We want to build our own radio-controlled robot for washing rooftop solar panels. Factory-roof cleaning crews are asking for one, because hand-washing is slow and means people walking on the glass. Plan on 60 a year. I'd like the build cost near 5,500 dollars, with no more than 3,000 dollars spent on tooling in all.

It drives on the panels themselves: modules at 2100 x 1060 mm pitch, gaps up to 40 mm, clamps on the long seams standing up to 10 mm proud, roofs up to 10 degrees. Do a 1060 strip in one pass, 1,000 m2 an hour, and don't leave drops that dry to spots. Keep the average pressure on the glass under 10 kPa. Water is a garden hose on a G1/2 thread at 4 bar. Use at most 7 l/min. The filled hose drags with about 100 N, and somebody will lean on whatever holds it, so allow 150 N at the inlet. It has to fit a pickup bed 1.5 m wide. All up it can weigh 60 kg, but two people carry it upstairs, so no single lift over 45 kg, and no tools to get there.

Our chargers are 24 V. Keep the motors to 420 W together and get three hours from a charge, with a swap on the roof. It works wet and in full sun. If the radio drops or someone hits stop, it must halt within a second and hold on the slope. We rope it as well, and one rope may snatch at 2 kN from any side. We have lathes, mills, saws, welding and a printer in house. Laser cutting, folding, gear cutting, coating, casting, moulding, powder printing, rubber and circuit boards are all available from suppliers nearby.

The designer's answer:

**What the roof asks of it**

The heaviest steady work is going uphill with the hose. At the 60 kg limit and 10 degrees the slope takes 60 x 9.81 x sin 10 = 102 N and the hose 100 N, so 202 N. Turning on dry glass is the other case. The machine must also cross 40 mm gaps and pass over 10 mm clamps, which lie along the seams at 530 mm either side of a centred robot.

**Tracks, because of the glass pressure**

Four wheels would be cheaper. At 60 kg each carries 147 N, and 10 kPa then needs 14,700 mm2 of contact. On a tyre 85 wide that is a patch 173 long, which no small wheel gives. Two tracks with a 590 mm ground run put about 15 rubber pads each on the glass, every pad 35 x 85. That is 589 N over 89,000 mm2, or 6.6 kPa.

Each track is a T10 polyurethane timing belt with steel cords, 85 wide, with 40 bonded pads 12 thick. A steel chain track would rust and could drop metal on the glass. A guide rib inside the belt runs in grooves in the wheels and in all eight rollers a side, so side load in a turn is taken along the whole ground run.

**Driving and turning**

The drive wheel has 36 teeth, so a turn moves 360 mm, and 60 rpm gives 21.6 m/min. Over a 1060 strip that is 1,374 m2 an hour, which leaves time for turning.

- Uphill: 101 N a track x 57.3 mm = 5.8 N m.
- Turning on dry glass with a friction of 1: 589 x 0.59 / 4 = 87 N m. Over 662 mm between tracks that is 131 N, or 7.5 N m.
- Together: 13.3 N m, against a gearmotor rated at 15 and 25 at peak.

Each is a 120 W brushed motor with a 50:1 planetary gearbox, an encoder and a spring-applied brake.

If the wheel sat straight on the gearbox's 14 mm shaft, both belt runs at peak pull would put 870 N at 91 mm from the gearbox. That is 79 N m and 295 MPa in the shaft. So the wheel has its own hollow stainless shaft in two 6005 bearings, and the gearbox only turns it. The outer bearing then sees 870 x 57 / 22 = 2.3 kN, well inside its static rating of about 6 kN.

**One brush that follows the glass**

A single leading roller brush of twelve 96 mm segments sweeps 1,150 mm, so a strip has 45 to spare each side. Fixed to the chassis it would fail at the first step. If the front of the tracks rises 10 mm, a brush 840 mm ahead of the rear axle rises 14 mm, and the bristles press only 8 deep. So the brush unit swings on pivots at the frame tips, and two depth wheels set the bristles 4 to 15 deep. The wheels run at 645 mm from the middle, outside the clamped seams.

A 40 mm gap would let a 46 mm depth wheel fall 11.6 mm, and pushing it out takes 1.76 times its load. Two small stop screws in the frame noses let it sink only about 3.3 mm, where 0.6 times its load is enough. The price is that they must be reset whenever the depth is changed.

**Keeping inside the pickup bed**

A brush motor in line with the brush is the simplest drive. Its housing stands 216 mm outside the end plate, and with the depth wheel on the other side the robot would be over 1,510 wide. I put the motor behind the hood instead and drive the brush by a cased 06B chain. The width over guard and wheel screws is 1,347 mm. The tracks take 240 W of the 420, so the brush gets 180 W: 4.3 N m at about 370 rpm.

**Water on, water off**

Six flat-fan nozzles in the hood use 0.8 l/min each at 3 bar, so at most 5.5 l/min at 4 bar, and no pump is needed. A floating EPDM squeegee 1,220 wide trails behind. Its clamp strip is steel for weight.

A fixed hose inlet would let the robot wind the hose round itself. The inlet is therefore a stainless arm on a swivel above the middle. A hand's 150 N at its end gives 73 N m at the weld, and 122 MPa in the 20 x 3 tube. The cover is too thin for that, so a folded bridge takes it down into a crossmember of its own.

**Frame, rope and carrying**

Two 8 mm aluminium side frames carry everything, joined by three crossmembers and a folded tray. Each frame has a swivelling M8 hoist ring on a block, rated at 400 kg (3.9 kN). A 2 kN pull inward puts 2,000 x 40 / 15 / 2 = 2.7 kN on each M8 screw of the block.

For carrying, the brush unit comes off with four ball lock pins, one plug and one push-in tube. The battery slides out behind a door with two thumb screws, and pulls off a blind-mate plug as it goes. Two lifting handles stand at the ends.

**Electronics in a wet bay**

The bay drains, so it may get wet. The boards sit in a stock IP66 die-cast box, the battery and connectors are sealed, and plugs of different kinds do not fit each other. The three driver boards are alike, and swapping their signal leads would run the wrong motor. So each signal plug has three poles more than its eight signals need. At both ends of a lead one of these three pins is left out, a different one for each motor, and the plug is blocked there, so that it fits only its own place. A spare driver board has all three pins, and takes no plug until the pin for its place is cut off. The stop button opens the contactor and sets both brakes, and loss of radio stops the robot too. The brush motor is sealed in a sleeve, not anodised in the model yet, with gap filler round it and a 120 C cut-out.

**Sixty a year on a small tooling budget**

A mould for the wheels alone would use up the tooling money, so wheels and rollers are turned from acetal rod, and the wheels' teeth are hobbed. Frames and plates are laser-cut, covers and brackets are folded, and bars are sawn and tapped in jigs. This keeps these parts to flat outlines, straight bends and stock sections. Laser-cut edges come square and could cut a hand, so the supplier rounds those within reach to 0.5 mm before folding, which adds a step. Only the holes for clinched nuts and studs stay sharp, as these need it to grip. The model shows all these edges square. The chain guard is sintered nylon, a closed cup that needs no tool. Only the pads need a die, a cheap steel-rule one. Motors, bearings, seals, chain, brush segments, battery and enclosure are bought.

**Putting it together**

1. Build hubs, rollers, motors and each side frame on the bench.
2. Fit the battery cradle, control box and harness in the tray, then close it with the crossmembers and sides, and add the end walls and the swivel's bridge.
3. Pin on the brush unit and screw on the squeegee.
4. Lay the belts on with the front wheels slid right back, bond the pads, fit the outer wheel flanges and side plates, and tension.
5. Plug in and fit the cover, the swivel and its arm, then the battery.

The cover's leads have loops, so once the swivel is off it lifts 200 mm before they are unplugged. The charge lead climbs at a slant between the middle crossmember and the control box, about 2.5 mm clear of both. Run level, it would pass only 1 mm under the crossmember.

**Check against the brief**

- 1060 strip: met, 1,150 mm.
- 1,000 m2/h: met while driving, 1,374. Turning time is to be tested.
- Clamps: met for clearance. The hood's rear lip passes 19 mm above the glass, and 14 at the arm's lowest. The squeegee's blade rides over the clamps, and how it wipes beside them is to be tested.
- Gaps: climbing out is to be tested.
- Drying without spots: to be tested.
- Pressure: met on average, 6.6 kPa at 60 kg. It peaks under the rollers.
- Width: met, 1,347 mm.
- Mass: I estimate 48 kg by unit, and summing the pieces gives 54.5. Both are under 60. Without brush unit (12.8) and battery (4.6) the heavier figure leaves 37 kg. The lift is met; the 60, with 9% in hand, only once weighed.
- Slope with hose: the motors are enough, but grip is to be tested. At 48 kg, with some 8 kg of that resting on the depth wheels, bristles and blade, the tracks need a wet friction of (82 + 100) / (40 x 9.81 x cos 10) = 0.47, and more if the brush pushes back. This is the weakest point. If the pads slip, they need a tread or another rubber.
- 24 V and 420 W: met by the motors' ratings, 2 x 120 + 180 = 420 W. The pack charges at 29.4 V, and whether the present chargers give that is still to be asked.
- Three hours: to be tested. 720 Wh at an assumed mean of 200 W gives 3.6 hours. The swap on the roof is met: two thumb screws and a pull, all by hand.
- Water: met, 5.5 l/min at most.
- 150 N on the inlet: missed by the bridge. The tube sees only 122 MPa of the 205 it can take, but the swivel's two bearings, 18 mm apart, each carry 75 / 0.018 = 4.2 kN, close to their static rating. With the arm sideways, the folded bridge's legs push and pull with 75 / 0.073 = 1.03 kN. Over the 20 mm to the base's bolts that puts about 250 MPa in its 54 x 3 top, which yields at 193. It needs thicker sheet or ribs, then a test.
- Rope: the ring and screws have margin, 3.9 kN for 2 and at least 7.7 for 2.7. The frame round the block is to be proof-loaded.
- Halt and hold: to be tested. Half a second is intended on loss of radio. The brakes must be specified for at least 5.8 N m at each wheel, and the handset and software are still to be designed.
- Wet and sun: to be tested, above all the brush motor's gap filler. At full load the sealed sleeve must shed some 60 W; if the cut-out trips, it needs fins. The pads' natural rubber must be a grade for sun and ozone.
- Cost: not costed. Quotes must still show 5,500 dollars a robot, and 3,000 for the die, jigs and any other tooling. Brushed motors, the stock enclosure and the absence of moulds serve it.

Not in the brief, but missed: stopping at the roof's edge. Nothing senses it, so the operator and rope must. With people below that is too little: before release, sensors must be added that stop the drives at an edge, but not at a 40 mm gap. The model doesn't have them. Still to be worked out are a sensor that sees wet glass through spray and in full sun, its places for driving either way and for turning, its leads into the control box, and the distance left to stop. At 0.36 m/s a halt in one second takes up to 360 mm, and the hood's front edge is only 353 ahead of the tracks' ground run.

design.py (build123d, millimetres) builds the pieces and their assembly, and ends with product, the parts list, where each made piece names the folder of its shop programs. Its other words: bodies: what moves as one, the first standing still; joins: how the copies of a body hold; joints: a tree, each at 0 in the pose drawn; stops: copies that meet at the end of a range; couples: gears, screws, belts and cables; rolls: how it runs on the floor; cables: drawn only; order: each copy with the way it comes from, and how far; show: about six seconds of the product at work; along: threaded on before the wire is fixed; yearly: how many are made in a year; spec: the ratings, loads, sizes and flows of such a product; drives: what moves each axis. Part 1 of 5:

FILE: design.py
"""Tracked solar-panel washing robot. It drives toward -x; its left side is -y; the glass is z = 0."""

import math
from collections import defaultdict

from build123d import *


# ---------------------------------------------------------------- standard threads and heads
PITCH = {3: 0.5, 4: 0.7, 5: 0.8, 6: 1, 8: 1.25}
CLEAR = {3: 3.4, 4: 4.5, 5: 5.5, 6: 6.6, 8: 9}
G18, G12 = (9.73, 0.907), (20.955, 1.814)  # ISO 228 pipe threads: diameter, pitch
M16_FINE, M20_FINE, M24_FINE = (16, 1.5), (20, 1.5), (24, 1.5)
PANEL_HOLE, LARGE_PANEL_HOLE = 16.2, 22.2  # for switches, sockets and glands with an M16 or M22 barrel
RIVET_HOLE, CROSS_HOLE, SLEEVE_BORE, COUNTERBORE, RING_PLAY = 4.1, 6.1, 6.2, 10, 0.2
CLINCH_HOLE = {5: 6.4}
BEARING = {"6001": (12, 28, 8), "6004": (20, 42, 12), "6005": (25, 47, 12)}  # bore, outside, width
SHAFT_CLIP = {20: (19, 1.2, 2.6, 4), 25: (23.9, 1.2, 3, 4.4)}  # DIN 471: groove, thickness, back, lug
BORE_CLIP = {42: (44.5, 1.75, 4.1, 5.9), 47: (49.5, 1.75, 4.4, 6.4)}  # DIN 472
CLIP_PLAY, SEAT_GRIP = 0.1, 0.012  # a k5 seat stands SEAT_GRIP over its bearing's bore
CAP_HEAD = {3: (5.5, 2.5), 4: (7, 3), 5: (8.5, 4), 6: (10, 5), 8: (13, 6)}  # ISO 4762: head, key
BUTTON_HEAD = {3: (5.7, 2), 4: (7.6, 2.5), 5: (9.5, 3), 6: (10.5, 4)}  # ISO 7380
BOLT_HEAD = {5: 3.5, 6: 4}  # ISO 4017
NUT = {4: (7, 3.2, 5), 5: (8, 4.7, 6.2), 6: (10, 5.2, 7)}  # across flats, height, height with nylon insert
WASHER, LARGE_WASHER, SEAL_WASHER = {5: (5.3, 10, 1), 6: (6.4, 12, 1.6)}, (6.4, 18, 1.6), (4, 12, 0.5)
SUNK_HEAD = 2.24  # ISO 10642, in diameters

# ---------------------------------------------------------------- tracks
BELT_PITCH, BELT_TEETH, BELT_W, WHEEL_TEETH = 10, 154, 85, 36  # T10 timing belt
PITCH_R = WHEEL_TEETH * BELT_PITCH / (2 * math.pi)
BELT_LAND_R, BELT_TIP_R, BELT_BACK_R = PITCH_R - 0.9, PITCH_R - 3.4, 60.5
WHEEL_X = (BELT_TEETH - WHEEL_TEETH) * BELT_PITCH / 4
PADS, PAD_L, PAD_T, PAD_CORNER, PAD_SEAT_L, PAD_SEAT_R = 40, 35, 12, 2, 20, 62
AXLE_Z = PAD_SEAT_R + PAD_T
GUIDE_W, GUIDE_H, GUIDE_FLANK, GUIDE_PLAY, GUIDE_FLOOR_PLAY = 13, 6.5, 19, 0.25, 0.5  # K13 guide rib inside the belt, and its room in wheels and rollers
GUIDE_TIP_R = BELT_LAND_R - GUIDE_H
IDLER_FORWARD, IDLER_BACK = 6, 24  # right back, the idler leaves 7 of the belt to spare with its rib on the teeth of both wheels

# Along a wheel's axis, outward from the side frame's outer face
HUB_PILOT_D, HUB_PILOT_L, HUB_FLANGE_D, HUB_FLANGE_T, HUB_D, HUB_L = 40, 4, 76, 12, 54, 49
HUB_BEARINGS_AT, HUB_SPACER_L, HUB_SEAL_AT, HUB_SEAL_D = (4, 26), 10, 42, 30
HUB_BOLTS = [(31.5 * math.cos(math.radians(a)), 31.5 * math.sin(math.radians(a))) for a in (60, 120, 240, 300)]
SHAFT_START, SHAFT_KEYED_L, SHAFT_FLANGE_AT, SHAFT_FLANGE_D, SHAFT_FLANGE_T, SHAFT_HOLLOW = -17, 32, 51, 54, 8, 20
WHEEL_AT, WHEEL_W, WHEEL_D, WHEEL_DISH_D, WHEEL_WEB_T, WHEEL_BOLT_R = 24, 86, 112.75, 88, 12, 20.5
WHEEL_WEB_AT = SHAFT_FLANGE_AT + SHAFT_FLANGE_T - WHEEL_AT
WHEEL_SLEEVE_D, WHEEL_SLEEVE_GRIP = 10, 0.08  # pressed into reamed holes in the web
WHEEL_RECESS_D, WHEEL_RECESS_L, HUB_CAP_D, HUB_CAP_T, HUB_CAP_SCREW_R = 54, 11, 78, 3, 33
KEY_HOLE, SHAFT_PILOT_L = 5.5, 4  # a hexagon key reaches the housing's screws through the wheel
HUB_CAP_AT = WHEEL_WEB_AT + WHEEL_WEB_T + WHEEL_RECESS_L
WHEEL_GAP = [(53.25, 1.45), (53.6, 1.8), (57.2, 3.5)]  # half a T10 tooth gap: radius, half width
RIM_D, RIM_T, RIM_SCREW_R, RIM_SCREW_TURN, RIM_TAP_L = 120, 3, 50, 45, 8
TRACK_AT = WHEEL_AT + WHEEL_W / 2

HOLE_PITCH, SIDE_HOLE_D, SIDE_HOLE_ROWS, SIDE_PLATE_T = 39, 17, ((78, 9), (54, 8)), 4
ROLLER_D, ROLLER_L, ROLLER_AT, ROLLER_BORE = 36, 82, 26, 21
ROLLER_GRIP, ROLLER_FLOAT = 0.18, 0.5  # the acetal still grips its bearings at 80 C, and has room to grow between them
ROLLER_OFF = BELT_TIP_R - ROLLER_D / 2
ROLLERS = [(k * HOLE_PITCH, AXLE_Z - ROLLER_OFF) for k in (-5, -2, 0, 2, 5)] + [(k * HOLE_PITCH, AXLE_Z + ROLLER_OFF) for k in (-5, 0, 5)]
AXLE_D, AXLE_L, AXLE_TAP_L, ROLLER_SPACER_L, ROLLER_TUBE_BORE = 16, 111, 14, 3, 13
SIDE_PLATE_HALF = [(11, 124, 10), (21, 99, 10), (155, 99, 40), (196, 131, 13), (216, 108, 14), (191, 73, 28), (215, 38, 18), (200, 17, 13), (150, 32, 35), (124, 31, 25), (100, 19, 25)]

# ---------------------------------------------------------------- chassis
FRAME_IN, FRAME_T = 256, 8
FRAME_OUT, FRAME_MID = FRAME_IN + FRAME_T, FRAME_IN + FRAME_T / 2
FRAME_HALF = [(263, 150, 20), (422, 85, 14), (402, 48, 15), (340, 25, 30)]
FRAME_WINDOW, FRAME_WINDOW_AT = (134, 50, 12), (97, 102)
PIVOT_X, PIVOT_Z, STOP_R, STOP_SLOT_W, BUSH_D, BUSH_FLANGE_T = 368, 62, 26, 10.4, 12, 1
PIVOT_D, CLEVIS_GAP, CHEEK_T = 9.95, 10.4, 3
PIN_HOLE, PIN_GRIP = 10.1, 17  # the brush unit hangs on four ball lock pins
BRUSH_RANGE, BRUSH_STOP_ANGLE, BRUSH_PARK = (-5.5, 30), 15, 30  # at its slots' lower end the hood is still 14 above the glass, and the end plates 16
BRUSH_DROP, STOP_SCREW_L = -3.5, 16  # the stop screws are set with the depth wheels, so that these sink only 3 into a gap
SQUEEGEE_RANGE, SQUEEGEE_STOP_ANGLE = (-3, 10), 35  # past an edge the blade drops 6.5
ROPE_X, ROPE_BLOCK_L, ROPE_BLOCK_W, ROPE_SCREWS_X = -262, 44, 30, (-13, 13)  # a rope leaves its eye above frame and track
BLOCK_X, BLOCK_L, BLOCK_H, BLOCK_T, BLOCK_SCREW_OFF, JACK_L = -222, 16, 40, 14, 13, 70  # a hexagon key swings behind the jack screw, clear of the rollers

BAR = 20  # square bar of the crossmembers and the hood
CROSS_X, CROSS_Z, CROSS_TAP_L = 220, 138, 15
CROSS_TOP, END_CROSS_X = CROSS_Z + BAR / 2, (-CROSS_X, CROSS_X)
MIDDLE_W, MIDDLE_T, MIDDLE_SCREWS_X = 40, 15, (-14, 14)  # the flat bar under the swivel
MIDDLE_Z, ROPE_Z = CROSS_TOP - MIDDLE_T / 2, CROSS_TOP - ROPE_BLOCK_W / 2
WALL_SCREWS_Y, GABLE_SCREWS_Y, BRIDGE_SCREWS_Y = (-200, -110, 110, 200), (-30, 30), (-54, 54)

TRAY_T, TRAY_Z, TRAY_SIDE_TOP, TRAY_SIDE_L = 2, 46, 72, 444
TRAY_X, TRAY_FLOOR = CROSS_X + BAR / 2 + TRAY_T, TRAY_Z + TRAY_T
TRAY_SCREWS = [(x, 62) for x in (-150, -40, 40, 150)]
VENT_D, VENT_PITCH, VENT_ROWS = 16, 40, ((103, 11), (AXLE_Z, 12))  # in the rear wall
LEAD_WINDOW, LEAD_WINDOW_Y = (84, 26), 60  # a track motor's lead and plug pass here, with room to draw the motor
DRAINS, DRAIN_D = [(x, y) for x in (-205, 205) for y in (-228, 228)], 10

COVER_T, COVER_L, RAIL_T, RAIL_Y, RAIL_L = 1.5, 470, 10, 226, 464
DECK_Z = CROSS_TOP + RAIL_T + COVER_T
DECK_Y, SKIRT_W, SKIRT_ANGLE, HUMP_FOOT_Y, HUMP_TOP_Y, HUMP_Z = 240, 28, 17, 100, 55, 200
STOP_BUTTON_X, PANEL_Y, PANEL_X = 160, -132, {"lamp": 170, "start": 135, "switch": 100, "antenna": 65}
HANDLE_D, HANDLE_SPAN, HANDLE_H, LIFTING_HANDLE_H, HANDLE_R, HANDLE_TAP_L = 10, 120, 35, 46, 12, 10
FERRULE_D, FERRULE_H, FERRULE_BORE, FERRULE_FLOOR = 16, 8, 10.5, 2
GABLE_T, GABLE_HANDLE_Z, GABLE_PORT = 6, 176, (74, 159)  # the port lies beside the handle, out of the way of the fingers
GABLE_HALF = [(92, 129, 4), (92, 160, 6), (52, 196, 6)]
BRIDGE_T, BRIDGE_L, BRIDGE_HALF, BRIDGE_FOOT_Y, BRIDGE_HOLE_D = 3, 54, 38, 66, 20

# ---------------------------------------------------------------- motors, along the axis from the gearbox's face
GEARBOX_D, GEARBOX_PILOT, GEARBOX_BOLT_R, GEAR_SHAFT_D, KEY_W, KEY_SINK, KEY_TOP = 60, 40, 26, 14, 5, 3, 9.3
TRACK_GEARBOX_L, BRUSH_GEARBOX_L, MOTOR_END, BRAKE_END, ENCODER_END = 52, 40, -140, -162, -172
TRACK_SHAFT_L, BRUSH_SHAFT_L, TRACK_KEY_L, CHAIN_KEY_L = 35, 57, 25, 20
MOTOR_FLANGE_T, MOTOR_SPIGOT_L, MOTOR_FLANGE_WEB, MOTOR_TAP_L = 16, 12, 9, 11.3
MOTOR_SEAL_D, SEAL_W = 28, 7
SLEEVE_D, SLEEVE_WALL, SLEEVE_L, SLEEVE_SEAT_D, SPIGOT_D = 76, 2.5, 172, 72, 71.9  # both ends are bored to the seat, H8
BRUSH_CAN_D, FILLER_L = 68, 96  # gap filler leads the brush motor's heat into its sleeve
CAP_L, CAP_SPIGOT_L, CAP_BORE, CAP_FLOOR, CAP_SCREW_AT, CAP_TAP_L, CAP_RING_AT = 40, 18, 50, 6, 4.5, 7.6, 13.5
MOUTH_D, MOUTH_L, MOUTH_TAPER_L, CAP_STEP_L = 73.6, 8.3, 2.5, 8  # the O-ring passes the screw holes free, and is squeezed behind them
CAP_GROOVE_D, CAP_GROOVE_W, GLAND_AT, GLAND_FLAT, GLAND_SPOT_D, GLAND_H = 67.2, 4, 20, 36, 24, 23
CAP_END = MOTOR_SPIGOT_L - SLEEVE_L - CAP_L
CAP_SEAT_L, FLANGE_SEAT_L, SEAT_RUN_OUT = CAP_SPIGOT_L + 1, MOTOR_SPIGOT_L + 1, 0.5

# ---------------------------------------------------------------- brush unit
BRUSH_X, BRUSH_Z, HOOD_Y, HOOD_T, HOOD_R, END_T = -545, 68, 625, 1.5, 3, 8
HOOD_BACK_X, HOOD_TOP_Z = -463, 158
HOOD_LINE = [(-644, 42), (-648, 56), (-604, 135), (-530, HOOD_TOP_Z), (HOOD_BACK_X, HOOD_TOP_Z), (HOOD_BACK_X, 45), (-471, 24)]  # at work both lips pass 15 or more above the glass, over the modules' clamps
HOOD_SCREWS = [(1, 45), (2, 40), (3, 22)]  # facet, distance along it
CLEAT_LEG, CLEAT_T, CLEAT_L, CLEAT_TAP_AT, CLEATS_Z = 30, 3, 16, 22, (58, 110)  # angles in the hood's rear corners
END_IN, END_MID, END_TAP_L = HOOD_Y - END_T, HOOD_Y - END_T / 2, 10
END_LOBE_R, END_HEEL, END_NOTCH = 35, (-498, 33, 8), (-516, 62)  # the foot runs round the bearing, with a notch behind it
HOOD_BAR_X, HOOD_BAR_Z = HOOD_BACK_X - HOOD_T - BAR / 2, HOOD_TOP_Z - HOOD_T - BAR / 2
HOOD_HANDLE_Y, NOZZLE_PITCH, NOZZLES, NOZZLE_HOLE = 360, 208, 6, 10
NOZZLES_Y = [(k - (NOZZLES - 1) / 2) * NOZZLE_PITCH for k in range(NOZZLES)]
TUBE_D, TUBE_OFF, TEE_REACH, TEE_STOP = 8, 20, 22, 5
BRUSH_TAB_SCREW, BRUSH_TAB_W, BRUSH_TAB_Z, BRUSH_RIVETS_Z = 25, 36, (56, 156), (70, 108)
BRUSH_CHEEK_NOSE = [(-402, 44, 20), (-354, 47, 13), (-354, 74, 13), (-428, 156, 10)]
DEPTH_WHEEL_X, DEPTH_WHEEL_Z, DEPTH_WHEEL_D, DEPTH_WHEEL_W = -603, 34, 46, 36  # as set, it meets the glass when the bristles press 8 deep
DEPTH_RANGE_Z = (28, 43)  # for 4 to 15 deep
HANGER_T, HANGER_HALF, HANGER_BOLTS_Z = 6, [(8, -7.5, 7), (10, 20, 20), (10, 68, 6)], (70, 86)  # its foot passes 15 above the glass at every setting
DEPTH_CONE_D, DEPTH_CONE_L = 34, 10  # in a turn the wheel slides sideways up a module's frame
DEPTH_BUSH_D, DEPTH_COLLAR_D, DEPTH_COLLAR_L, DEPTH_PLAY = 12, 16, END_T + 2, 0.2
DEPTH_BUSH_L = DEPTH_COLLAR_L + DEPTH_WHEEL_W + 2 * DEPTH_PLAY
BOSS_FLANGE_D, BOSS_FLANGE_T, BOSS_D, BOSS_L, BOSS_PILOT_D, BOSS_BOLT_R, BOSS_BEARING_AT = 66, 6, 49, 19, 48, 28.5, 2
BRUSH_TUBE, BRUSH_TUBE_WALL, BRUSH_TUBE_Y, BRUSH_BOLT_IN = 30, 2, 594, 12
SEGMENTS, SEGMENT_L, SEGMENT_CORE_D, TUFT_ROWS, TUFT_RINGS = 12, 96, 52, 12, 6
STUB_SPIGOT_D, STUB_SPIGOT_L, STUB_NECK_D = BRUSH_TUBE - 2 * BRUSH_TUBE_WALL - 0.2, 30, 25
STUB_HOLE, STUB_FLOAT = 7, 0.5  # each stub settles along the tube before its bolt is tightened
CLIP_Y, CLIP_REACH, CLIP_T, LEAD_D = 200, 14, 1.5, 7  # the brush motor's lead and its clip on the hood
IDLE_SEAT_AT = HOOD_Y + BOSS_BEARING_AT - BRUSH_TUBE_Y
DRIVE_SEAT_AT = END_IN - BOSS_BEARING_AT - BEARING["6004"][2] - BRUSH_TUBE_Y
CHAIN_PITCH, CHAIN_LINKS, SPROCKET_TEETH, SPROCKET_T, SPROCKET_L, SPROCKET_HUB_D = 9.525, 42, 15, 5.3, 25, 34  # ISO 606 06B-1
CHAIN_C, CHAIN_ANGLE, CHAIN_Y = (CHAIN_LINKS - SPROCKET_TEETH) * CHAIN_PITCH / 2, 15.5, 643.5
SPROCKET_AT = CHAIN_Y - SPROCKET_T / 2 - BRUSH_TUBE_Y
CHAIN_KEY_Y = CHAIN_Y + 10
MOTOR_PLATE_T, MOTOR_PLATE_SCREWS, CHAIN_TRAVEL = 6, ((54, -13), (54, 13), (70, 0)), 5
GUARD_T, GUARD_W, GUARD_POST_L, GUARD_POSTS = 2.5, 66, 40, ((42, 0), (88, 0))
POST_RELIEF_D, POST_RELIEF_L = 12, 1  # room in the end plate for the first post's stud, over the motor plate's whole travel

# ---------------------------------------------------------------- squeegee
CARRIER_Y, CARRIER_T, CARRIER_EDGE = 610, 2, (440, 88)
UPPER_L, UPPER_ANGLE, LOWER_L, LOWER_ANGLE = 46, 39, 34, 70
CARRIER_KNEE = (CARRIER_EDGE[0] + UPPER_L * math.cos(math.radians(UPPER_ANGLE)), CARRIER_EDGE[1] - UPPER_L * math.sin(math.radians(UPPER_ANGLE)))
BLADE_T, BLADE_FROM, STRIP_T, STRIP_W, BLADE_ROW = 4, 5, 4, 20, 19
BLADE_TO = (CARRIER_KNEE[1] - (CARRIER_T + BLADE_T) * math.cos(math.radians(LOWER_ANGLE))) / math.sin(math.radians(LOWER_ANGLE))
RIVET_ROWS, RIVET_COLUMNS, SQUEEGEE_TAB_W, SQUEEGEE_TAB_SPAN = (10, 32), (24, 50), 60, (1, 41)
BLADE_SCREWS_Y = [s * FRAME_MID + k * c for s in (-1, 1) for k in (-1, 1) for c in RIVET_COLUMNS]
BLADE_STUDS_Y = (-590, -450, -105, 0, 105, 450, 590)  # flush outside
SQUEEGEE_CHEEK_NOSE = [(41, -16, 4), (-34, -84, 13), (-58, -66, 13), (-44, -26, 13), (1, -16, 3)]

# ---------------------------------------------------------------- swivel and hose arm
BASE_D, BASE_H, BASE_BOLT_R = 62, 18, 23
NECK_AF, NECK_L, SPINDLE_BORE, SPINDLE_NOSE_D, SPINDLE_L, SPINDLE_PORT_L = 24, 11, 6.5, 14, 81, 8
SWIVEL_AT, SWIVEL_D, SWIVEL_L, SWIVEL_BEARING_AT = 30, 50, 54, 4  # from the top of the hump
SWIVEL_SPACER_L, SWIVEL_ROOM_END, SWIVEL_RING_AT, SWIVEL_RING_GROOVE, WEEP_D = 6, 39, 76, (10.6, 2.7), 2.5
NOSE_PLAY = 0.5  # only the O-ring touches the head's bore
HEAD_D, HEAD_L, HEAD_THREAD_L, ARM_AT, ARM_SEAT, RELIEF_L = 28, 29, 14, 16, 3, 2.5
HEAD_Z = HUMP_Z + SWIVEL_AT + SWIVEL_L
ARM_D, ARM_WALL, ARM_END, ARM_TURN = 20, 3, 472, -35.5
ARM_SLEEVE_D, ARM_SLEEVE_L, ARM_SLEEVE_AT = 26, 50, 210
SOCKET_L, SOCKET_LAP, COUPLING_L, HOSE_D, HOSE_GRIP = 38, 10, 110, 18, 20
HOSE_WAY = [(740, -480, 215), (1243, -555, HOSE_D / 2), (1320, -590, HOSE_D / 2)]

# ---------------------------------------------------------------- battery and control box
BATTERY_SIZE, BATTERY_Y, BATTERY_PLAY, BATTERY_GRIP = (130, 256, 66), -68, 1, (30, 110, 28)  # it slides out through the tray's front wall, 4.5 under the crossmember
BATTERY_PULL = 184  # drawn out so far, it rises with 21 to the lifting handle and 21 to the spray line
BAIL_D, BAIL_Z, BAIL_IN, BAIL_BEND, BAIL_PIN_L, BAIL_REBATE = 8, 58, 5, 6.5, 16, 12
CRADLE_T, CRADLE_WALL, CRADLE_BACK, CRADLE_POST_H, CRADLE_STUDS = 1.5, 22, 54, 8, [(x, y) for x in (-44, 44) for y in (-100, 100)]
DOOR_T, DOOR_SIZE, DOOR_Z, DOOR_SCREW_OFF = 2, (306, 82), 91, 141
FOAM_T, FOAM_SQUEEZED, FOAM_SIZE, FOAM_Z = 3, 2, (170, 26), 78
DOCK_Z, DOCK_GAP, DOCK_NOSE_D, DOCK_NOSE_L, DOCK_BACK_L = 30, 3, 20, 14, 26
DOCK_PIN_D, DOCK_PIN_L, DOCK_PINS = 4, 10, ((-4, 0), (4, 0))  # as much of each pin is moulded in as stands out; the charging poles are left out
BATTERY_X, BATTERY_Z = FOAM_SQUEEZED + BATTERY_SIZE[0] / 2 - TRAY_X, TRAY_FLOOR + CRADLE_POST_H + CRADLE_T
FUSE_Y, BRUSH_SOCKET_Y, WALL_PORT_Z, FUSE_BACK_L, FUSE_BARREL_L, FUSE_CAP_AT = 190, 135, 100, 44, 14, 6  # in the tray's front wall
JUNCTION_X, JUNCTION_SIZE, JUNCTION_EAR_T, JUNCTION_SCREW_OFF = 140, (76, 30, 28), 3, 44  # under the cover's left rail
JUNCTION_ENTRY_PITCH, JUNCTION_ENTRY_Z, JUNCTION_ENTRY_L, JUNCTION_GLAND_L = 17, -20, 14, 18
BOX_AT, BOX_SIZE, BOX_WALL, BOX_RIM, BOX_BOSS_R, BOX_SCREW_IN, BOX_TAP_L, MOUNT_H = (115, 20), (175, 275, 55), 2.5, 5, 8, 6, 12, 10
BOX_Z = TRAY_FLOOR + MOUNT_H + SEAL_WASHER[2]
BOX_MOUNTS = [(u, v) for u in (-58, 58) for v in (-116, 116)]
BOX_SCREWS = [(a * (BOX_SIZE[0] / 2 - BOX_SCREW_IN), b * (BOX_SIZE[1] / 2 - BOX_SCREW_IN)) for a in (-1, 1) for b in (-1, 0, 1)]
LID_H, LID_SEAT, GASKET_AT, GASKET_SIZE, GASKET_GROOVE = 12, 7, 2.2, (1.6, 2.6), (2.6, 2)  # width, height
BOARD_PLATE_SIZE, BOARD_PLATE_T, STANDOFF_L, BOARD_T, PORT_Z = (144, 252), 1.5, 8, 1.6, 34
MOTOR_GLAND_Y = FRAME_IN - MOTOR_FLANGE_T + CAP_END + GLAND_AT
BOX_FRONT_PORTS = {"plus": 36, "minus": 76, "brush": 106}  # along the front wall
BOX_END_PORTS = {"antenna": (-36, -1), "panel": (0, -1), "left": (36, -1), "right": (36, 1)}  # along an end wall, and which
BOX_SOCKETS = {"antenna": "Antenna", "panel": "Cover", "left": "Motor", "right": "Motor", "brush": "Brush"}
# No plug fits a socket of another kind: coupling thread, its pitch, number of keys, their width
CONNECTORS = {"Motor": (14, 1, 1, 2), "Brush": (13, 1, 2, 1.6), "Charge": (12, 1, 3, 1.2), "Cover": (12, 1, 1, 2.4), "Antenna": (11.1, 0.907, 0, 0)}
DRIVER_SIZE, CONTROLLER_SIZE, BOARD_HOLE_IN = (70, 66), (56, 112), 4
DRIVERS_AT = {"left": (34, -74), "right": (34, 74), "brush": (34, 0)}
CONTROLLER_AT, TERMINALS_AT = (-40, -54), {pole: (-37, BOX_FRONT_PORTS[pole]) for pole in ("plus", "minus")}  # contactor and minus post, each behind its gland
DRIVER_PLUGS = {"supply": (-30, 0), "motor": (30, 0), "signal": (0, 28), "brake": (0, -28)}
CONTROLLER_PLUGS = {"antenna": (-14, -46), "panel": (7, -51), "left": (23, -30), "brush": (23, 18), "right": (14, 30), "supply": (2, 50)}
TERMINAL_BODY_H, TERMINAL_FOOT_T, TERMINAL_SCREW_OFF, TERMINAL_STUD_L, TERMINAL_STUDS = 24, 2, 27, 14, {"in": (-11, 0), "out": (11, 0)}
LUG_PALM_D, BATTERY_LUG_T, BATTERY_LUG_L, BATTERY_LUG_AXIS, LUG_T, LUG_REACH, LUG_H = 9.5, 1.7, 18, 2.5, 0.8, 9, 10
TERMINAL_H = PORT_Z - BOX_WALL - BOARD_PLATE_T - BATTERY_LUG_AXIS
# The lugs on each stud from the bottom up, over the battery's own on the first two: the board that each feeds, and the way it points
LUG_STACKS = {("plus", "in"): {"controller": -90}, ("minus", "in"): {"controller": -120},
              ("plus", "out"): {"controller": -100, "left": -50, "brush": 0, "right": 80}, ("minus", "out"): {"left": -60, "brush": -10, "right": 60}}


# ================================================================ helpers
def polar(r, angle, about=(0, 0)):
    return about[0] + r * math.cos(math.radians(angle)), about[1] + r * math.sin(math.radians(angle))


def at(x, y, z, way=(0, 0, 1), turn=0):
    """A place whose z axis points along way; its x axis lies toward +x, or toward +y if way is along x."""
    way = Vector(way).normalized()
    side = Vector(0, 1, 0) if abs(way.X) > 0.999 else Vector(1, 0, 0) - way * way.X
    return Location(Plane((x, y, z), side, way)) * Rot(0, 0, turn)


def lift(z, turn=0):
    return Location((0, 0, z), (0, 0, turn))


FLIP = Rot(180, 0, 0)
UP = (Align.CENTER, Align.CENTER, Align.MIN)
DOWN = (Align.CENTER, Align.CENTER, Align.MAX)


def outline(corners, plane=Plane.XY):
    """A face through corners (x, y) or (x, y, radius)."""
    with BuildSketch(plane) as face:
        Polygon(*[c[:2] for c in corners], align=None)
        for x, y, radius in (c for c in corners if len(c) == 3):
            fillet(face.vertices().sort_by_distance((x, y, 0))[0], radius)
    return face.sketch


def mirrored(half):
    """The corners of a whole outline from those right of its middle."""
    return half + [(-c[0], *c[1:]) for c in reversed(half)]


def section(*corners):
    """Half the section of a round piece about z, through corners (diameter, z) or (diameter, z, chamfer)."""
    with BuildSketch(Plane.XZ) as face:
        Polygon(*[(c[0] / 2, c[1]) for c in corners], align=None)
        for d, z, size in (c for c in corners if len(c) == 3):
            chamfer(face.vertices().sort_by_distance((d / 2, z, 0))[0], size)
    return face.sketch


def beside(line, t):
    """The polyline that runs t to the right of line."""
    ways = [(Vector(b) - Vector(a)).normalized() for a, b in zip(line, line[1:])]
    rights = [Vector(w.Y, -w.X) for w in ways]
    pairs = zip([rights[0], *rights], [*rights, rights[-1]])
    return [tuple(Vector(p) + (a + b) * (t / (1 + a.dot(b))))[:2] for p, (a, b) in zip(line, pairs)]


def folded(line, t, r, plane):
    """The section of a sheet t thick that lies to the right of line, bent with the inside radius r."""
    near, far = [line[0]], [beside(line, t)[0]]
    for a, b, c, other in zip(line, line[1:], line[2:], beside(line, t)[1:]):
        right_turn = (Vector(b) - Vector(a)).cross(Vector(c) - Vector(b)).Z < 0
        near.append((*b, r + t * right_turn))
        far.append((*other, r + t * (not right_turn)))
    return outline([*near, line[-1], beside(line, t)[-1], *reversed(far)], plane)


def facet(line, k):
    """The plane of a folded sheet's facet k, for a line in x and z: x runs along the facet, z points out of the sheet."""
    (x0, z0), (x1, z1) = line[k], line[k + 1]
    return Location(Plane((x0, 0, z0), (x1 - x0, 0, z1 - z0), (z0 - z1, 0, x1 - x0)))


def tap_drill(d, pitch):
    return round((d - pitch) * 20) / 20


def drilled_depth(depth, pitch):
    return depth + 1.5 * pitch + 0.2


def tapped(d, depth, pitch=None):
    """What a blind tapped hole takes away below z = 0: thread, tap drill and its point."""
    pitch = pitch or PITCH[d]
    core, floor = tap_drill(d, pitch), -drilled_depth(depth, pitch)
    with BuildPart() as hole:
        revolve(section((0, 1), (d, 1), (d, -depth), (core, -depth), (core, floor), (0, floor - 0.3 * core)), Axis.Z)
    return hole.part


def row(count, pitch):
    return [(k - (count - 1) / 2) * pitch for k in range(count)]


def grid(size, inset):
    return [(a * (size[0] / 2 - inset), b * (size[1] / 2 - inset)) for a in (-1, 1) for b in (-1, 1)]


def ring_of(count, r, start=0):
    return [polar(r, start + 360 * k / count) for k in range(count)]


def loop_place(s, r):
    """The place s along the belt's pitch line, from the top of the front wheel rearward, r from the wheels' axes; y points out."""
    half = BELT_TEETH * BELT_PITCH / 2
    side, s = divmod(s % (2 * half), half)
    swing = math.degrees(max(s - 2 * WHEEL_X, 0) / PITCH_R)
    return Rot(0, 0, 180 * side) * Pos(min(s, 2 * WHEEL_X) - WHEEL_X, 0) * Rot(0, 0, -swing) * Pos(0, r)


PAD_PITCH = BELT_TEETH * BELT_PITCH / PADS
PAD_SEATS = [loop_place(WHEEL_X + (k + 0.5) * PAD_PITCH, PAD_SEAT_R) for k in range(PADS)]
BRUSH_STOP = polar(STOP_R, 180 - BRUSH_STOP_ANGLE, (-PIVOT_X, PIVOT_Z))
BRUSH_PARK_HOLE = polar(STOP_R, 180 - BRUSH_STOP_ANGLE + BRUSH_PARK, (-PIVOT_X, PIVOT_Z))  # with the stop pins here, the brush stays raised
SQUEEGEE_STOP = polar(STOP_R, SQUEEGEE_STOP_ANGLE, (PIVOT_X, PIVOT_Z))
CARRIER_LINE = [CARRIER_EDGE, CARRIER_KNEE, polar(LOWER_L, -LOWER_ANGLE, CARRIER_KNEE)]
UPPER, LOWER = facet(CARRIER_LINE, 0), facet(CARRIER_LINE, 1)
CHAIN_PLANE = Location(Plane((BRUSH_X, 0, BRUSH_Z), (*polar(1, CHAIN_ANGLE)[:1], 0, polar(1, CHAIN_ANGLE)[1]), (0, 1, 0)))
FRAME_TAPS = TRAY_SCREWS + [(BLOCK_X, AXLE_Z + k * BLOCK_SCREW_OFF) for k in (-1, 1)]
BOSS_BOLTS = ring_of(4, BOSS_BOLT_R, 45)
BASE_BOLTS = ring_of(4, BASE_BOLT_R, 45)
GEARBOX_BOLTS = ring_of(4, GEARBOX_BOLT_R)
WHEEL_BOLTS = ring_of(4, WHEEL_BOLT_R, 45)
RIM_SCREWS = ring_of(4, RIM_SCREW_R, RIM_SCREW_TURN)
HUB_CAP_SCREWS = ring_of(2, HUB_CAP_SCREW_R)
HANDLE_FEET = row(2, HANDLE_SPAN)
HOOD_HANDLE_FEET = [s * HOOD_HANDLE_Y + f for s in (-1, 1) for f in HANDLE_FEET]
CLEVIS_SIDES = [(s * FRAME_MID, k) for s in (-1, 1) for k in (-1, 1)]  # the frame's middle, and the side of it
BRUSH_TAB_SCREWS_Y = [y + k * BRUSH_TAB_SCREW for y, k in CLEVIS_SIDES]
CARRIER_RIVETS = [(u, y + k * c) for y, k in CLEVIS_SIDES for c in RIVET_COLUMNS for u in RIVET_ROWS]
BOARD_PLACES = {name: Pos(p) for name, p in {**DRIVERS_AT, "controller": CONTROLLER_AT}.items()}
DRIVER_HOLES = grid(DRIVER_SIZE, BOARD_HOLE_IN)
CONTROLLER_HOLES = grid(CONTROLLER_SIZE, BOARD_HOLE_IN) + [(x, 0) for x in row(2, CONTROLLER_SIZE[0] - 2 * BOARD_HOLE_IN)]
BOARD_POSTS = [tuple((place * Pos(h)).position)[:2] for name, place in BOARD_PLACES.items() for h in (CONTROLLER_HOLES if name == "controller" else DRIVER_HOLES)]
BOARD_STUDS = [(u + k * TERMINAL_SCREW_OFF, v) for u, v in TERMINALS_AT.values() for k in (-1, 1)]
JUNCTION_SCREWS = [(x, 0) for x in row(2, 2 * JUNCTION_SCREW_OFF)]
BRIDGE_SCREWS = [(x, y) for x in MIDDLE_SCREWS_X for y in BRIDGE_SCREWS_Y]
BATTERY_PLACE, BOX_PLACE = Pos(BATTERY_X, BATTERY_Y, BATTERY_Z), Pos(*BOX_AT, BOX_Z)
DOCK = at(BATTERY_SIZE[0] / 2 + DOCK_GAP, 0, DOCK_Z, (-1, 0, 0))  # on the back wall of the battery's tray
FUSE_PLACE, BRUSH_SOCKET_PLACE, DOOR_PLACE = (at(-TRAY_X, y, z, (-1, 0, 0)) for y, z in ((FUSE_Y, WALL_PORT_Z), (BRUSH_SOCKET_Y, WALL_PORT_Z), (BATTERY_Y, DOOR_Z)))
DOOR_SCREWS = [(u, 0) for u in row(2, 2 * DOOR_SCREW_OFF)]
BOX_PORTS = {**{name: at(-BOX_SIZE[0] / 2, v, PORT_Z, (-1, 0, 0)) for name, v in BOX_FRONT_PORTS.items()},
             **{name: at(u, s * BOX_SIZE[1] / 2, PORT_Z, (0, s, 0)) for name, (u, s) in BOX_END_PORTS.items()}}
CLEAT_Y = END_IN - CLEAT_TAP_AT


def guide_half(r, play=0):
    """Half the guide rib's width, r from the wheels' axes."""
    return GUIDE_W / 2 + play - (BELT_LAND_R - r) * math.tan(math.radians(GUIDE_FLANK))


def guide_groove(d, belt_r, middle):
    """The corners of the rib's groove in a wheel or roller of diameter d, whose rim lies at belt_r of the belt."""
    floor = GUIDE_TIP_R - GUIDE_FLOOR_PLAY
    half = [(d + 2, guide_half(belt_r + 1, GUIDE_PLAY)), (d - 2 * (belt_r - floor), guide_half(floor, GUIDE_PLAY))]
    return [(size, middle + w) for size, w in half] + [(size, middle - w) for size, w in reversed(half)]


WHEEL_GROOVE, ROLLER_GROOVE = guide_groove(WHEEL_D, WHEEL_D / 2, WHEEL_W / 2), guide_groove(ROLLER_D, BELT_TIP_R, TRACK_AT - ROLLER_AT)


def cap_screw_places(z):
    return [Rot(0, 0, a) * at(SLEEVE_D / 2, 0, z, (1, 0, 0)) for a in (60, 180, 300)]


def hood_screw_places(y, sink=0):
    return [facet(HOOD_LINE, k) * Pos(along, y, -sink) for k, along in HOOD_SCREWS]


def hood_back_screws(s):
    return [at(HOOD_BACK_X, s * CLEAT_Y, z, (1, 0, 0)) for z in (*CLEATS_Z, HOOD_BAR_Z)]


# ================================================================ chassis
def stop_slot(pivot, start, end):
    """A curved slot whose ends the stop sleeve meets at the angles start and end."""
    play = math.degrees((STOP_SLOT_W - PIVOT_D) / 2 / STOP_R)
    with BuildSketch() as slot:
        with BuildLine(mode=Mode.PRIVATE) as path:
            CenterArc(pivot, STOP_R, start + play, end - start - 2 * play)
        SlotArc(path.edge(), STOP_SLOT_W)
    return slot.sketch


# In a side frame's nose, from below and along the stop pin's way: the socket end of the stop screw, and the mouth of its thread
STOP_SCREW = Pos(-PIVOT_X, PIVOT_Z) * lift(FRAME_T / 2, 180 - BRUSH_STOP_ANGLE - BRUSH_DROP) * at(STOP_R, PIVOT_D / 2 + STOP_SCREW_L, 0, (0, 1, 0))
STOP_TAP, STOP_TAP_L = STOP_SCREW * lift(2), STOP_SCREW_L + 2


def make_side_frame():
    """x and y are the robot's x and z."""
    with BuildPart() as frame:
        with BuildSketch():
            add(outline(mirrored(FRAME_HALF)))
            with Locations(FRAME_WINDOW_AT, (-FRAME_WINDOW_AT[0], FRAME_WINDOW_AT[1])):
                RectangleRounded(*FRAME_WINDOW, mode=Mode.SUBTRACT)
            with Locations((WHEEL_X, AXLE_Z)):
                Circle(HUB_PILOT_D / 2 + 0.1, mode=Mode.SUBTRACT)
                with Locations(*HUB_BOLTS):
                    Circle(CLEAR[5] / 2, mode=Mode.SUBTRACT)
            with Locations(((IDLER_BACK - IDLER_FORWARD) / 2 - WHEEL_X, AXLE_Z)):  # the idler's housing slides here to tension the belt
                SlotCenterToCenter(IDLER_BACK + IDLER_FORWARD, HUB_PILOT_D + 0.2, mode=Mode.SUBTRACT)
                bolt_x, bolt_z = HUB_BOLTS[0]
                with Locations((0, bolt_z), (0, -bolt_z)):
                    SlotCenterToCenter(IDLER_BACK + IDLER_FORWARD + 2 * bolt_x, CLEAR[5] + 0.3, mode=Mode.SUBTRACT)
            add(stop_slot((PIVOT_X, PIVOT_Z), *[SQUEEGEE_STOP_ANGLE + a for a in SQUEEGEE_RANGE]), mode=Mode.SUBTRACT)
            add(stop_slot((-PIVOT_X, PIVOT_Z), *[180 - BRUSH_STOP_ANGLE - a for a in reversed(BRUSH_RANGE)]), mode=Mode.SUBTRACT)
        extrude(amount=FRAME_T, dir=(0, 0, 1))
        for d, spots in ((BUSH_D, [(-PIVOT_X, PIVOT_Z), (PIVOT_X, PIVOT_Z)]), (CLEAR[8], [(x, CROSS_Z) for x in END_CROSS_X] + [(ROPE_X + x, ROPE_Z) for x in ROPE_SCREWS_X]),
                         (CLEAR[6], ROLLERS + [(x, MIDDLE_Z) for x in MIDDLE_SCREWS_X]), (5, FRAME_TAPS)):
            with Locations(*spots):
                Hole(d / 2)
        with Locations(STOP_TAP):
            Hole(4 / 2, STOP_TAP_L)
    return frame.part


ROPE_BLOCK_TAPS, ROPE_EYE_TAP = [at(x, ROPE_BLOCK_W / 2, 0, (0, 1, 0)) for x in ROPE_SCREWS_X], lift(ROPE_BLOCK_W / 2)


def make_rope_block():
    """Holds a swivelling rope eye upright on a side frame"""
    with BuildPart() as block:
        Box(ROPE_BLOCK_L, ROPE_BLOCK_W, ROPE_BLOCK_W)
        with Locations(ROPE_EYE_TAP):
            Hole(8 / 2)
        with Locations(*ROPE_BLOCK_TAPS):
            add(tapped(8, CROSS_TAP_L), mode=Mode.SUBTRACT)
    return block.part


CROSS_ENDS = [at(0, s * FRAME_IN, 0, (0, s, 0)) for s in (-1, 1)]
CROSS_TOP_TAPS = [at(0, y, BAR / 2) for y in (-RAIL_Y, RAIL_Y)]
CROSS_SIDE_TAPS = [at(BAR / 2, y, 0, (1, 0, 0)) for y in WALL_SCREWS_Y + GABLE_SCREWS_Y]


def make_crossmember():
    with BuildPart() as bar:
        Box(BAR, 2 * FRAME_IN, BAR)
        with Locations(*CROSS_ENDS):
            add(tapped(8, CROSS_TAP_L), mode=Mode.SUBTRACT)
        with Locations(*CROSS_TOP_TAPS):
            Hole(6 / 2)
        with Locations(*CROSS_SIDE_TAPS):
            Hole(5 / 2)
    return bar.part


MIDDLE_ENDS = [Pos(x, 0) * end for x in MIDDLE_SCREWS_X for end in CROSS_ENDS]
MIDDLE_TOP_TAPS = [at(x, y, MIDDLE_T / 2) for x, y in BRIDGE_SCREWS]


def make_middle_crossmember():
    """Two screws at each end take the twist of a load on the hose arm"""
    with BuildPart() as bar:
        Box(MIDDLE_W, 2 * FRAME_IN, MIDDLE_T)
        with Locations(*MIDDLE_ENDS):
            add(tapped(6, CROSS_TAP_L), mode=Mode.SUBTRACT)
        with Locations(*MIDDLE_TOP_TAPS):
            Hole(6 / 2)
    return bar.part

def make_tray():
    with BuildPart() as tray:
        ends = [(TRAY_X, CROSS_TOP), (TRAY_X, TRAY_Z), (-TRAY_X, TRAY_Z), (-TRAY_X, CROSS_TOP)]
        extrude(folded(ends, TRAY_T, TRAY_T, Plane.XZ), FRAME_IN - 2 * TRAY_T, both=True)
        sides = [(FRAME_IN, TRAY_SIDE_TOP), (FRAME_IN, TRAY_Z), (-FRAME_IN, TRAY_Z), (-FRAME_IN, TRAY_SIDE_TOP)]
        extrude(folded(sides, TRAY_T, TRAY_T, Plane.YZ), TRAY_SIDE_L / 2, both=True)
        with BuildSketch(Plane.YZ):  # both end walls
            with Locations(*[(y, CROSS_Z) for y in WALL_SCREWS_Y]):
                Circle(CLEAR[5] / 2)
        extrude(amount=TRAY_X + 1, both=True, mode=Mode.SUBTRACT)
        with BuildSketch(Plane.YZ):  # the rear wall
            with Locations(*[(y, z) for z, count in VENT_ROWS for y in row(count, VENT_PITCH) if z != AXLE_Z or abs(y) > LEAD_WINDOW_Y + LEAD_WINDOW[0] / 2 + VENT_D]):
                Circle(VENT_D / 2)
            with Locations((-LEAD_WINDOW_Y, AXLE_Z), (LEAD_WINDOW_Y, AXLE_Z)):
                SlotOverall(*LEAD_WINDOW)
        extrude(amount=TRAY_X + 1, mode=Mode.SUBTRACT)
        with BuildSketch(Plane.YZ):  # the front wall is shut against the brush's spray, but for the battery's door, the fuse and the brush's socket
            sill, lintel = BATTERY_Z - BATTERY_PLAY, CROSS_Z - BAR / 2
            with Locations((BATTERY_Y, (sill + lintel) / 2)):
                RectangleRounded(BATTERY_SIZE[1] + 4 * BATTERY_PLAY, lintel - sill, 3)
            with Locations(*[(BATTERY_Y + u, DOOR_Z) for u, _ in DOOR_SCREWS]):
                Circle(CLINCH_HOLE[5] / 2)
            for d, y in ((LARGE_PANEL_HOLE, FUSE_Y), (PANEL_HOLE, BRUSH_SOCKET_Y)):
                with Locations((y, WALL_PORT_Z)):
                    Circle(d / 2)
        extrude(amount=-TRAY_X - 1, mode=Mode.SUBTRACT)
        with BuildSketch(Plane.XZ):  # both side flanges
            with Locations(*TRAY_SCREWS):
                Circle(CLEAR[5] / 2)
        extrude(amount=FRAME_IN + 1, both=True, mode=Mode.SUBTRACT)
        for d, spots in ((DRAIN_D, DRAINS), (CLEAR[4], [(BOX_AT[0] + u, BOX_AT[1] + v) for u, v in BOX_MOUNTS] + [(BATTERY_X + x, BATTERY_Y + y) for x, y in CRADLE_STUDS])):
            with Locations(*[(x, y, TRAY_FLOOR) for x, y in spots]):
                Hole(d / 2, TRAY_T)
    return tray.part


def make_gable():
    """Closes an end of the hump and carries a lifting handle; x and y are the robot's y and z."""
    with BuildPart() as gable:
        extrude(outline(mirrored(GABLE_HALF)), GABLE_T, dir=(0, 0, 1))
        for d, spots in ((CLEAR[5], [(y, CROSS_Z) for y in GABLE_SCREWS_Y]), (CLEAR[6], [(y, GABLE_HANDLE_Z) for y in HANDLE_FEET]), (PANEL_HOLE, [GABLE_PORT])):
            with Locations(*spots):
                Hole(d / 2)
    return gable.part


def make_cover():
    skirt = (DECK_Y + SKIRT_W, DECK_Z - SKIRT_W * math.tan(math.radians(SKIRT_ANGLE)))
    line = mirrored([(-skirt[0], skirt[1]), (-DECK_Y, DECK_Z), (-HUMP_FOOT_Y, DECK_Z), (-HUMP_TOP_Y, HUMP_Z)])
    with BuildPart() as cover:
        extrude(folded(line, COVER_T, 2 * COVER_T, Plane.YZ), COVER_L / 2, both=True)
        with Locations(*[(x, s * RAIL_Y, DECK_Z) for s in (-1, 1) for x in (*END_CROSS_X, *HANDLE_FEET)]):
            Hole(CLEAR[6] / 2)
        with Locations((STOP_BUTTON_X, 0, HUMP_Z), *[(x, PANEL_Y, DECK_Z) for x in PANEL_X.values()]):
            Hole(PANEL_HOLE / 2)
        with Locations((0, 0, HUMP_Z)):
            Hole(BRIDGE_HOLE_D / 2)
            with Locations(*BASE_BOLTS):
                Hole(CLEAR[5] / 2)
    return cover.part


RAIL_TAPS = [Pos(JUNCTION_X + x, y, RAIL_T) for x, y in JUNCTION_SCREWS]


def make_cover_rail():
    """Spreads a handle's load to the crossmembers"""
    with BuildPart() as rail:
        Box(RAIL_L, BAR, RAIL_T, align=UP)
        with Locations(*[(x, 0) for x in (*END_CROSS_X, *HANDLE_FEET)]):
            Hole(CLEAR[6] / 2)
        with Locations(*RAIL_TAPS):
            Hole(4 / 2)
    return rail.part


def bent_handle(height):
    half = HANDLE_SPAN / 2
    with BuildPart() as handle:
        with BuildLine(Plane.XZ) as path:
            FilletPolyline((-half, 0), (-half, height), (half, height), (half, 0), radius=HANDLE_R)
        with BuildSketch(Plane((-half, 0, 0))):
            Circle(HANDLE_D / 2)
        sweep(path=path.line)
        with Locations(*[Pos(x, 0) * FLIP for x in HANDLE_FEET]):
            add(tapped(6, HANDLE_TAP_L), mode=Mode.SUBTRACT)
    return handle.part


def make_handle():
    return bent_handle(HANDLE_H)


def make_lifting_handle():
    """Stands out far enough for a fist to pass the cover's edge."""
    return bent_handle(LIFTING_HANDLE_H)


def make_handle_ferrule():
    with BuildPart() as ferrule:
        revolve(section((CLEAR[6], 0), (FERRULE_D, 0), (FERRULE_D, 2), (13, FERRULE_H), (FERRULE_BORE, FERRULE_H), (FERRULE_BORE, FERRULE_FLOOR), (CLEAR[6], FERRULE_FLOOR)), Axis.Z)
    return ferrule.part


def make_swivel_bridge():
    """Leads the hose's pull from the swivel into the middle crossmember"""
    top, foot = HUMP_Z - COVER_T - CROSS_TOP, BRIDGE_T
    line = mirrored([(-BRIDGE_FOOT_Y, foot), (-BRIDGE_HALF, foot), (-BRIDGE_HALF, top)])
    with BuildPart() as bridge:
        extrude(folded(line, BRIDGE_T, BRIDGE_T, Plane.YZ), BRIDGE_L / 2, both=True)
        Hole(BRIDGE_HOLE_D / 2)
        with Locations(*BASE_BOLTS):
            Hole(CLINCH_HOLE[5] / 2)
        with Locations(*BRIDGE_SCREWS):
            Hole(CLEAR[6] / 2)
    return bridge.part


def make_pivot_sleeve():
    with BuildPart() as sleeve:
        revolve(section((SLEEVE_BORE, 0), (PIVOT_D, 0, 0.3), (PIVOT_D, CLEVIS_GAP, 0.3), (SLEEVE_BORE, CLEVIS_GAP)), Axis.Z)
    return sleeve.part


# ================================================================ track units
def make_hub_housing():
    """Seats for two 6005 bearings, a DIN 472 circlip and a 30 x 47 x 7 seal"""
    _, seat, width = BEARING["6005"]
    groove, thick, *_ = BORE_CLIP[seat]
    first, clip = HUB_BEARINGS_AT[0], HUB_BEARINGS_AT[1] + width
    pilot = HUB_PILOT_D - 0.1
    with BuildPart() as housing:
        revolve(section((35, -HUB_PILOT_L), (pilot, -HUB_PILOT_L, 0.5), (pilot, 0), (HUB_FLANGE_D, 0, 0.5), (HUB_FLANGE_D, HUB_FLANGE_T, 0.5), (HUB_D, HUB_FLANGE_T), (HUB_D, HUB_L, 0.5),
                        (seat, HUB_L, 0.8), (seat, clip + thick + CLIP_PLAY), (groove, clip + thick + CLIP_PLAY), (groove, clip), (seat, clip), (seat, first), (41, first), (41, first - 1), (35, first - 1)), Axis.Z)
        with Locations(*HUB_BOLTS):
            Hole(CLEAR[5] / 2)
    return housing.part


def make_wheel_shaft():
    """Hollow: it takes the gearbox's 14 mm shaft and DIN 6885 key"""
    bore, _, width = BEARING["6005"]
    seat, (groove, thick, *_) = bore + SEAT_GRIP, SHAFT_CLIP[bore]
    clip, shoulder, face = HUB_BEARINGS_AT[0], HUB_BEARINGS_AT[1] + width, SHAFT_FLANGE_AT + SHAFT_FLANGE_T
    keyed = SHAFT_START + SHAFT_KEYED_L
    with BuildPart() as shaft:
        revolve(section((GEAR_SHAFT_D + 0.02, SHAFT_START, 0.5), (seat, SHAFT_START, 0.8), (seat, clip - thick - CLIP_PLAY), (groove, clip - thick - CLIP_PLAY), (groove, clip), (seat, clip), (seat, shoulder),
                        (HUB_SEAL_D, shoulder, 0.8), (HUB_SEAL_D, SHAFT_FLANGE_AT), (SHAFT_FLANGE_D, SHAFT_FLANGE_AT, 0.5), (SHAFT_FLANGE_D, face, 0.5), (bore - 0.05, face), (bore - 0.05, face + SHAFT_PILOT_L, 0.5),
                        (SHAFT_HOLLOW, face + SHAFT_PILOT_L), (SHAFT_HOLLOW, keyed), (GEAR_SHAFT_D + 0.02, keyed)), Axis.Z)
        with Locations((KEY_TOP / 2, 0, SHAFT_START)):
            Box(KEY_TOP, KEY_W, SHAFT_KEYED_L, align=UP, mode=Mode.SUBTRACT)
        with Locations(*WHEEL_BOLTS):
            Hole(6 / 2)
    return shaft.part


def plain_ring(bore, outside, length):
    with BuildPart() as ring:
        revolve(section((bore, 0), (outside, 0, 0.3), (outside, length, 0.3), (bore, length)), Axis.Z)
    return ring.part


def make_outer_spacer():
    return plain_ring(42, BEARING["6005"][1] - RING_PLAY, HUB_SPACER_L)


def make_inner_spacer():
    return plain_ring(BEARING["6005"][0] + RING_PLAY, 30, HUB_SPACER_L)


def wheel_blank(d):
    pilot, web_top, dish = BEARING["6005"][0], WHEEL_WEB_AT + WHEEL_WEB_T, HUB_CAP_AT + HUB_CAP_T
    with BuildPart() as blank:
        revolve(section((WHEEL_DISH_D, 0), (d, 0), (d, WHEEL_W), (WHEEL_DISH_D, WHEEL_W), (WHEEL_DISH_D, dish, 4), (HUB_CAP_D, dish, 0.5), (HUB_CAP_D, HUB_CAP_AT), (WHEEL_RECESS_D, HUB_CAP_AT),
                        (WHEEL_RECESS_D, web_top), (pilot, web_top), (pilot, WHEEL_WEB_AT, 0.5), (WHEEL_DISH_D, WHEEL_WEB_AT, 2)), Axis.Z)
    return blank.part


RIM_TAPS = [at(x, y, z, (0, 0, way)) for z, way in ((0, -1), (WHEEL_W, 1)) for x, y in RIM_SCREWS]
HUB_CAP_TAPS = [at(x, y, HUB_CAP_AT) for x, y in HUB_CAP_SCREWS]


def make_wheel():
    """A 36-tooth T10 pulley with a groove for a K13 guide rib."""
    with BuildPart() as wheel:
        add(wheel_blank(WHEEL_D))
        with BuildSketch():
            with PolarLocations(0, WHEEL_TEETH):
                Polygon(*[(r, -w) for r, w in WHEEL_GAP], *reversed(WHEEL_GAP), align=None)
        extrude(amount=WHEEL_W, dir=(0, 0, 1), mode=Mode.SUBTRACT)
        revolve(section(*WHEEL_GROOVE), Axis.Z, mode=Mode.SUBTRACT)
        with Locations(*WHEEL_BOLTS):
            Hole(WHEEL_SLEEVE_D / 2)
        with Locations(*HUB_BOLTS):
            Hole(KEY_HOLE / 2)
        with Locations(*RIM_TAPS, *HUB_CAP_TAPS):
            add(tapped(3, RIM_TAP_L), mode=Mode.SUBTRACT)
    return wheel.part


def make_wheel_sleeve():
    """Clamped steel on steel to the shaft's flange, it drives the acetal web as a dowel"""
    return plain_ring(CLEAR[6], WHEEL_SLEEVE_D + WHEEL_SLEEVE_GRIP, WHEEL_WEB_T)


def make_wheel_flange():
    with BuildPart() as flange:
        with BuildSketch():
            Circle(RIM_D / 2)
            Circle(WHEEL_DISH_D / 2, mode=Mode.SUBTRACT)
        extrude(amount=RIM_T)
        with Locations(*[(x, y, RIM_T) for x, y in RIM_SCREWS]):
            CounterSinkHole(CLEAR[3] / 2, SUNK_HEAD * 3 / 2, counter_sink_angle=90)
    return flange.part


def make_hub_cap():
    """Hides the wheel's screws and key holes."""
    with BuildPart() as cap:
        Cylinder(HUB_CAP_D / 2 - 0.3, HUB_CAP_T, align=UP)
        with Locations(*[(x, y, HUB_CAP_T) for x, y in HUB_CAP_SCREWS]):
            CounterSinkHole(CLEAR[3] / 2, SUNK_HEAD * 3 / 2, counter_sink_angle=90)
    return cap.part


def make_tension_block():
    """Its jack screw pushes the idler's housing forward"""
    with BuildPart() as block:
        Box(BLOCK_L, BLOCK_H, BLOCK_T, align=UP)
        with Locations((0, -BLOCK_SCREW_OFF), (0, BLOCK_SCREW_OFF)):
            Hole(CLEAR[5] / 2)
        with Locations(at(0, 0, BLOCK_T / 2, (1, 0, 0))):
            Hole(6 / 2)
    return block.part


def roller_blank():
    seat, width = BEARING["6001"][1] - ROLLER_GRIP, BEARING["6001"][2]
    floating = ROLLER_L - width - ROLLER_FLOAT
    with BuildPart() as blank:
        revolve(section((seat, 0, 0.5), (ROLLER_D, 0, 1), (ROLLER_D, ROLLER_L, 1), (seat, ROLLER_L, 0.5), (seat, floating), (ROLLER_BORE, floating), (ROLLER_BORE, width), (seat, width)), Axis.Z)
    return blank.part


def make_roller():
    """Its groove takes the track's side load where it arises."""
    with BuildPart() as roller:
        add(roller_blank())
        revolve(section(*ROLLER_GROOVE), Axis.Z, mode=Mode.SUBTRACT)
    return roller.part


def make_roller_axle():
    seat = BEARING["6001"][0]
    with BuildPart() as axle:
        revolve(section((0, 0), (AXLE_D, 0, 0.4), (AXLE_D, ROLLER_AT, 0.3), (seat, ROLLER_AT), (seat, AXLE_L, 0.5), (0, AXLE_L)), Axis.Z)
        with Locations(FLIP, lift(AXLE_L)):
            add(tapped(6, AXLE_TAP_L), mode=Mode.SUBTRACT)
    return axle.part


def make_roller_spacer():
    return plain_ring(BEARING["6001"][0] + RING_PLAY, AXLE_D, ROLLER_SPACER_L)


def make_roller_tube():
    """Keeps the inner rings of a roller's bearings apart"""
    return plain_ring(ROLLER_TUBE_BORE, AXLE_D, ROLLER_L - 2 * BEARING["6001"][2])


def make_side_plate():
    """x and y are the robot's x and z."""
    with BuildPart() as plate:
        extrude(outline(mirrored(SIDE_PLATE_HALF)), SIDE_PLATE_T, dir=(0, 0, 1))
        with Locations(*[(x, z) for z, count in SIDE_HOLE_ROWS for x in row(count, HOLE_PITCH)]):
            Hole(SIDE_HOLE_D / 2)
        with Locations(*ROLLERS):
            Hole(CLEAR[6] / 2)
    return plate.part


def make_track_pad():
    """Red natural rubber, Shore A35."""
    with BuildPart() as pad:
        with BuildSketch():
            RectangleRounded(PAD_L, BELT_W, PAD_CORNER)
        extrude(amount=PAD_T)
    return pad.part


# ================================================================ motor sleeves
def make_motor_flange():
    """Takes a 60 mm planetary gearbox: pilot 40, four M5 on 52; its bore seats a 14 x 28 x 7 seal"""
    with BuildPart() as flange:
        revolve(section((GEARBOX_PILOT + 0.03, 0, 0.5), (SPIGOT_D, 0, 0.8), (SPIGOT_D, MOTOR_SPIGOT_L), (SLEEVE_D, MOTOR_SPIGOT_L), (SLEEVE_D, MOTOR_FLANGE_T, 0.5), (MOTOR_SEAL_D, MOTOR_FLANGE_T, 0.5), (MOTOR_SEAL_D, 4), (GEARBOX_PILOT + 0.03, 4)), Axis.Z)
        with Locations(lift(MOTOR_FLANGE_T)):
            with Locations(*GEARBOX_BOLTS):
                CounterBoreHole(CLEAR[5] / 2, COUNTERBORE / 2, MOTOR_FLANGE_T - MOTOR_FLANGE_WEB)
            with Locations(*HUB_BOLTS):
                add(tapped(5, MOTOR_TAP_L), mode=Mode.SUBTRACT)
    return flange.part


def make_motor_sleeve():
    bore, seat, flange = SLEEVE_D - 2 * SLEEVE_WALL, SLEEVE_SEAT_D, SLEEVE_L - FLANGE_SEAT_L
    with BuildPart() as sleeve:
        revolve(section((MOUTH_D, 0, 0.4), (SLEEVE_D, 0), (SLEEVE_D, SLEEVE_L), (seat, SLEEVE_L, 0.6), (seat, flange), (bore, flange - SEAT_RUN_OUT),
                        (bore, CAP_SEAT_L + SEAT_RUN_OUT), (seat, CAP_SEAT_L), (seat, MOUTH_L + MOUTH_TAPER_L), (MOUTH_D, MOUTH_L)), Axis.Z)
        with Locations(*cap_screw_places(CAP_SCREW_AT)):
            Hole(CLEAR[3] / 2, 2 * SLEEVE_WALL)
    return sleeve.part


CAP_STEP_D = MOUTH_D - 0.1
CAP_TAPS = [p * lift((CAP_STEP_D - SLEEVE_D) / 2) for p in cap_screw_places(CAP_L + CAP_SCREW_AT)]
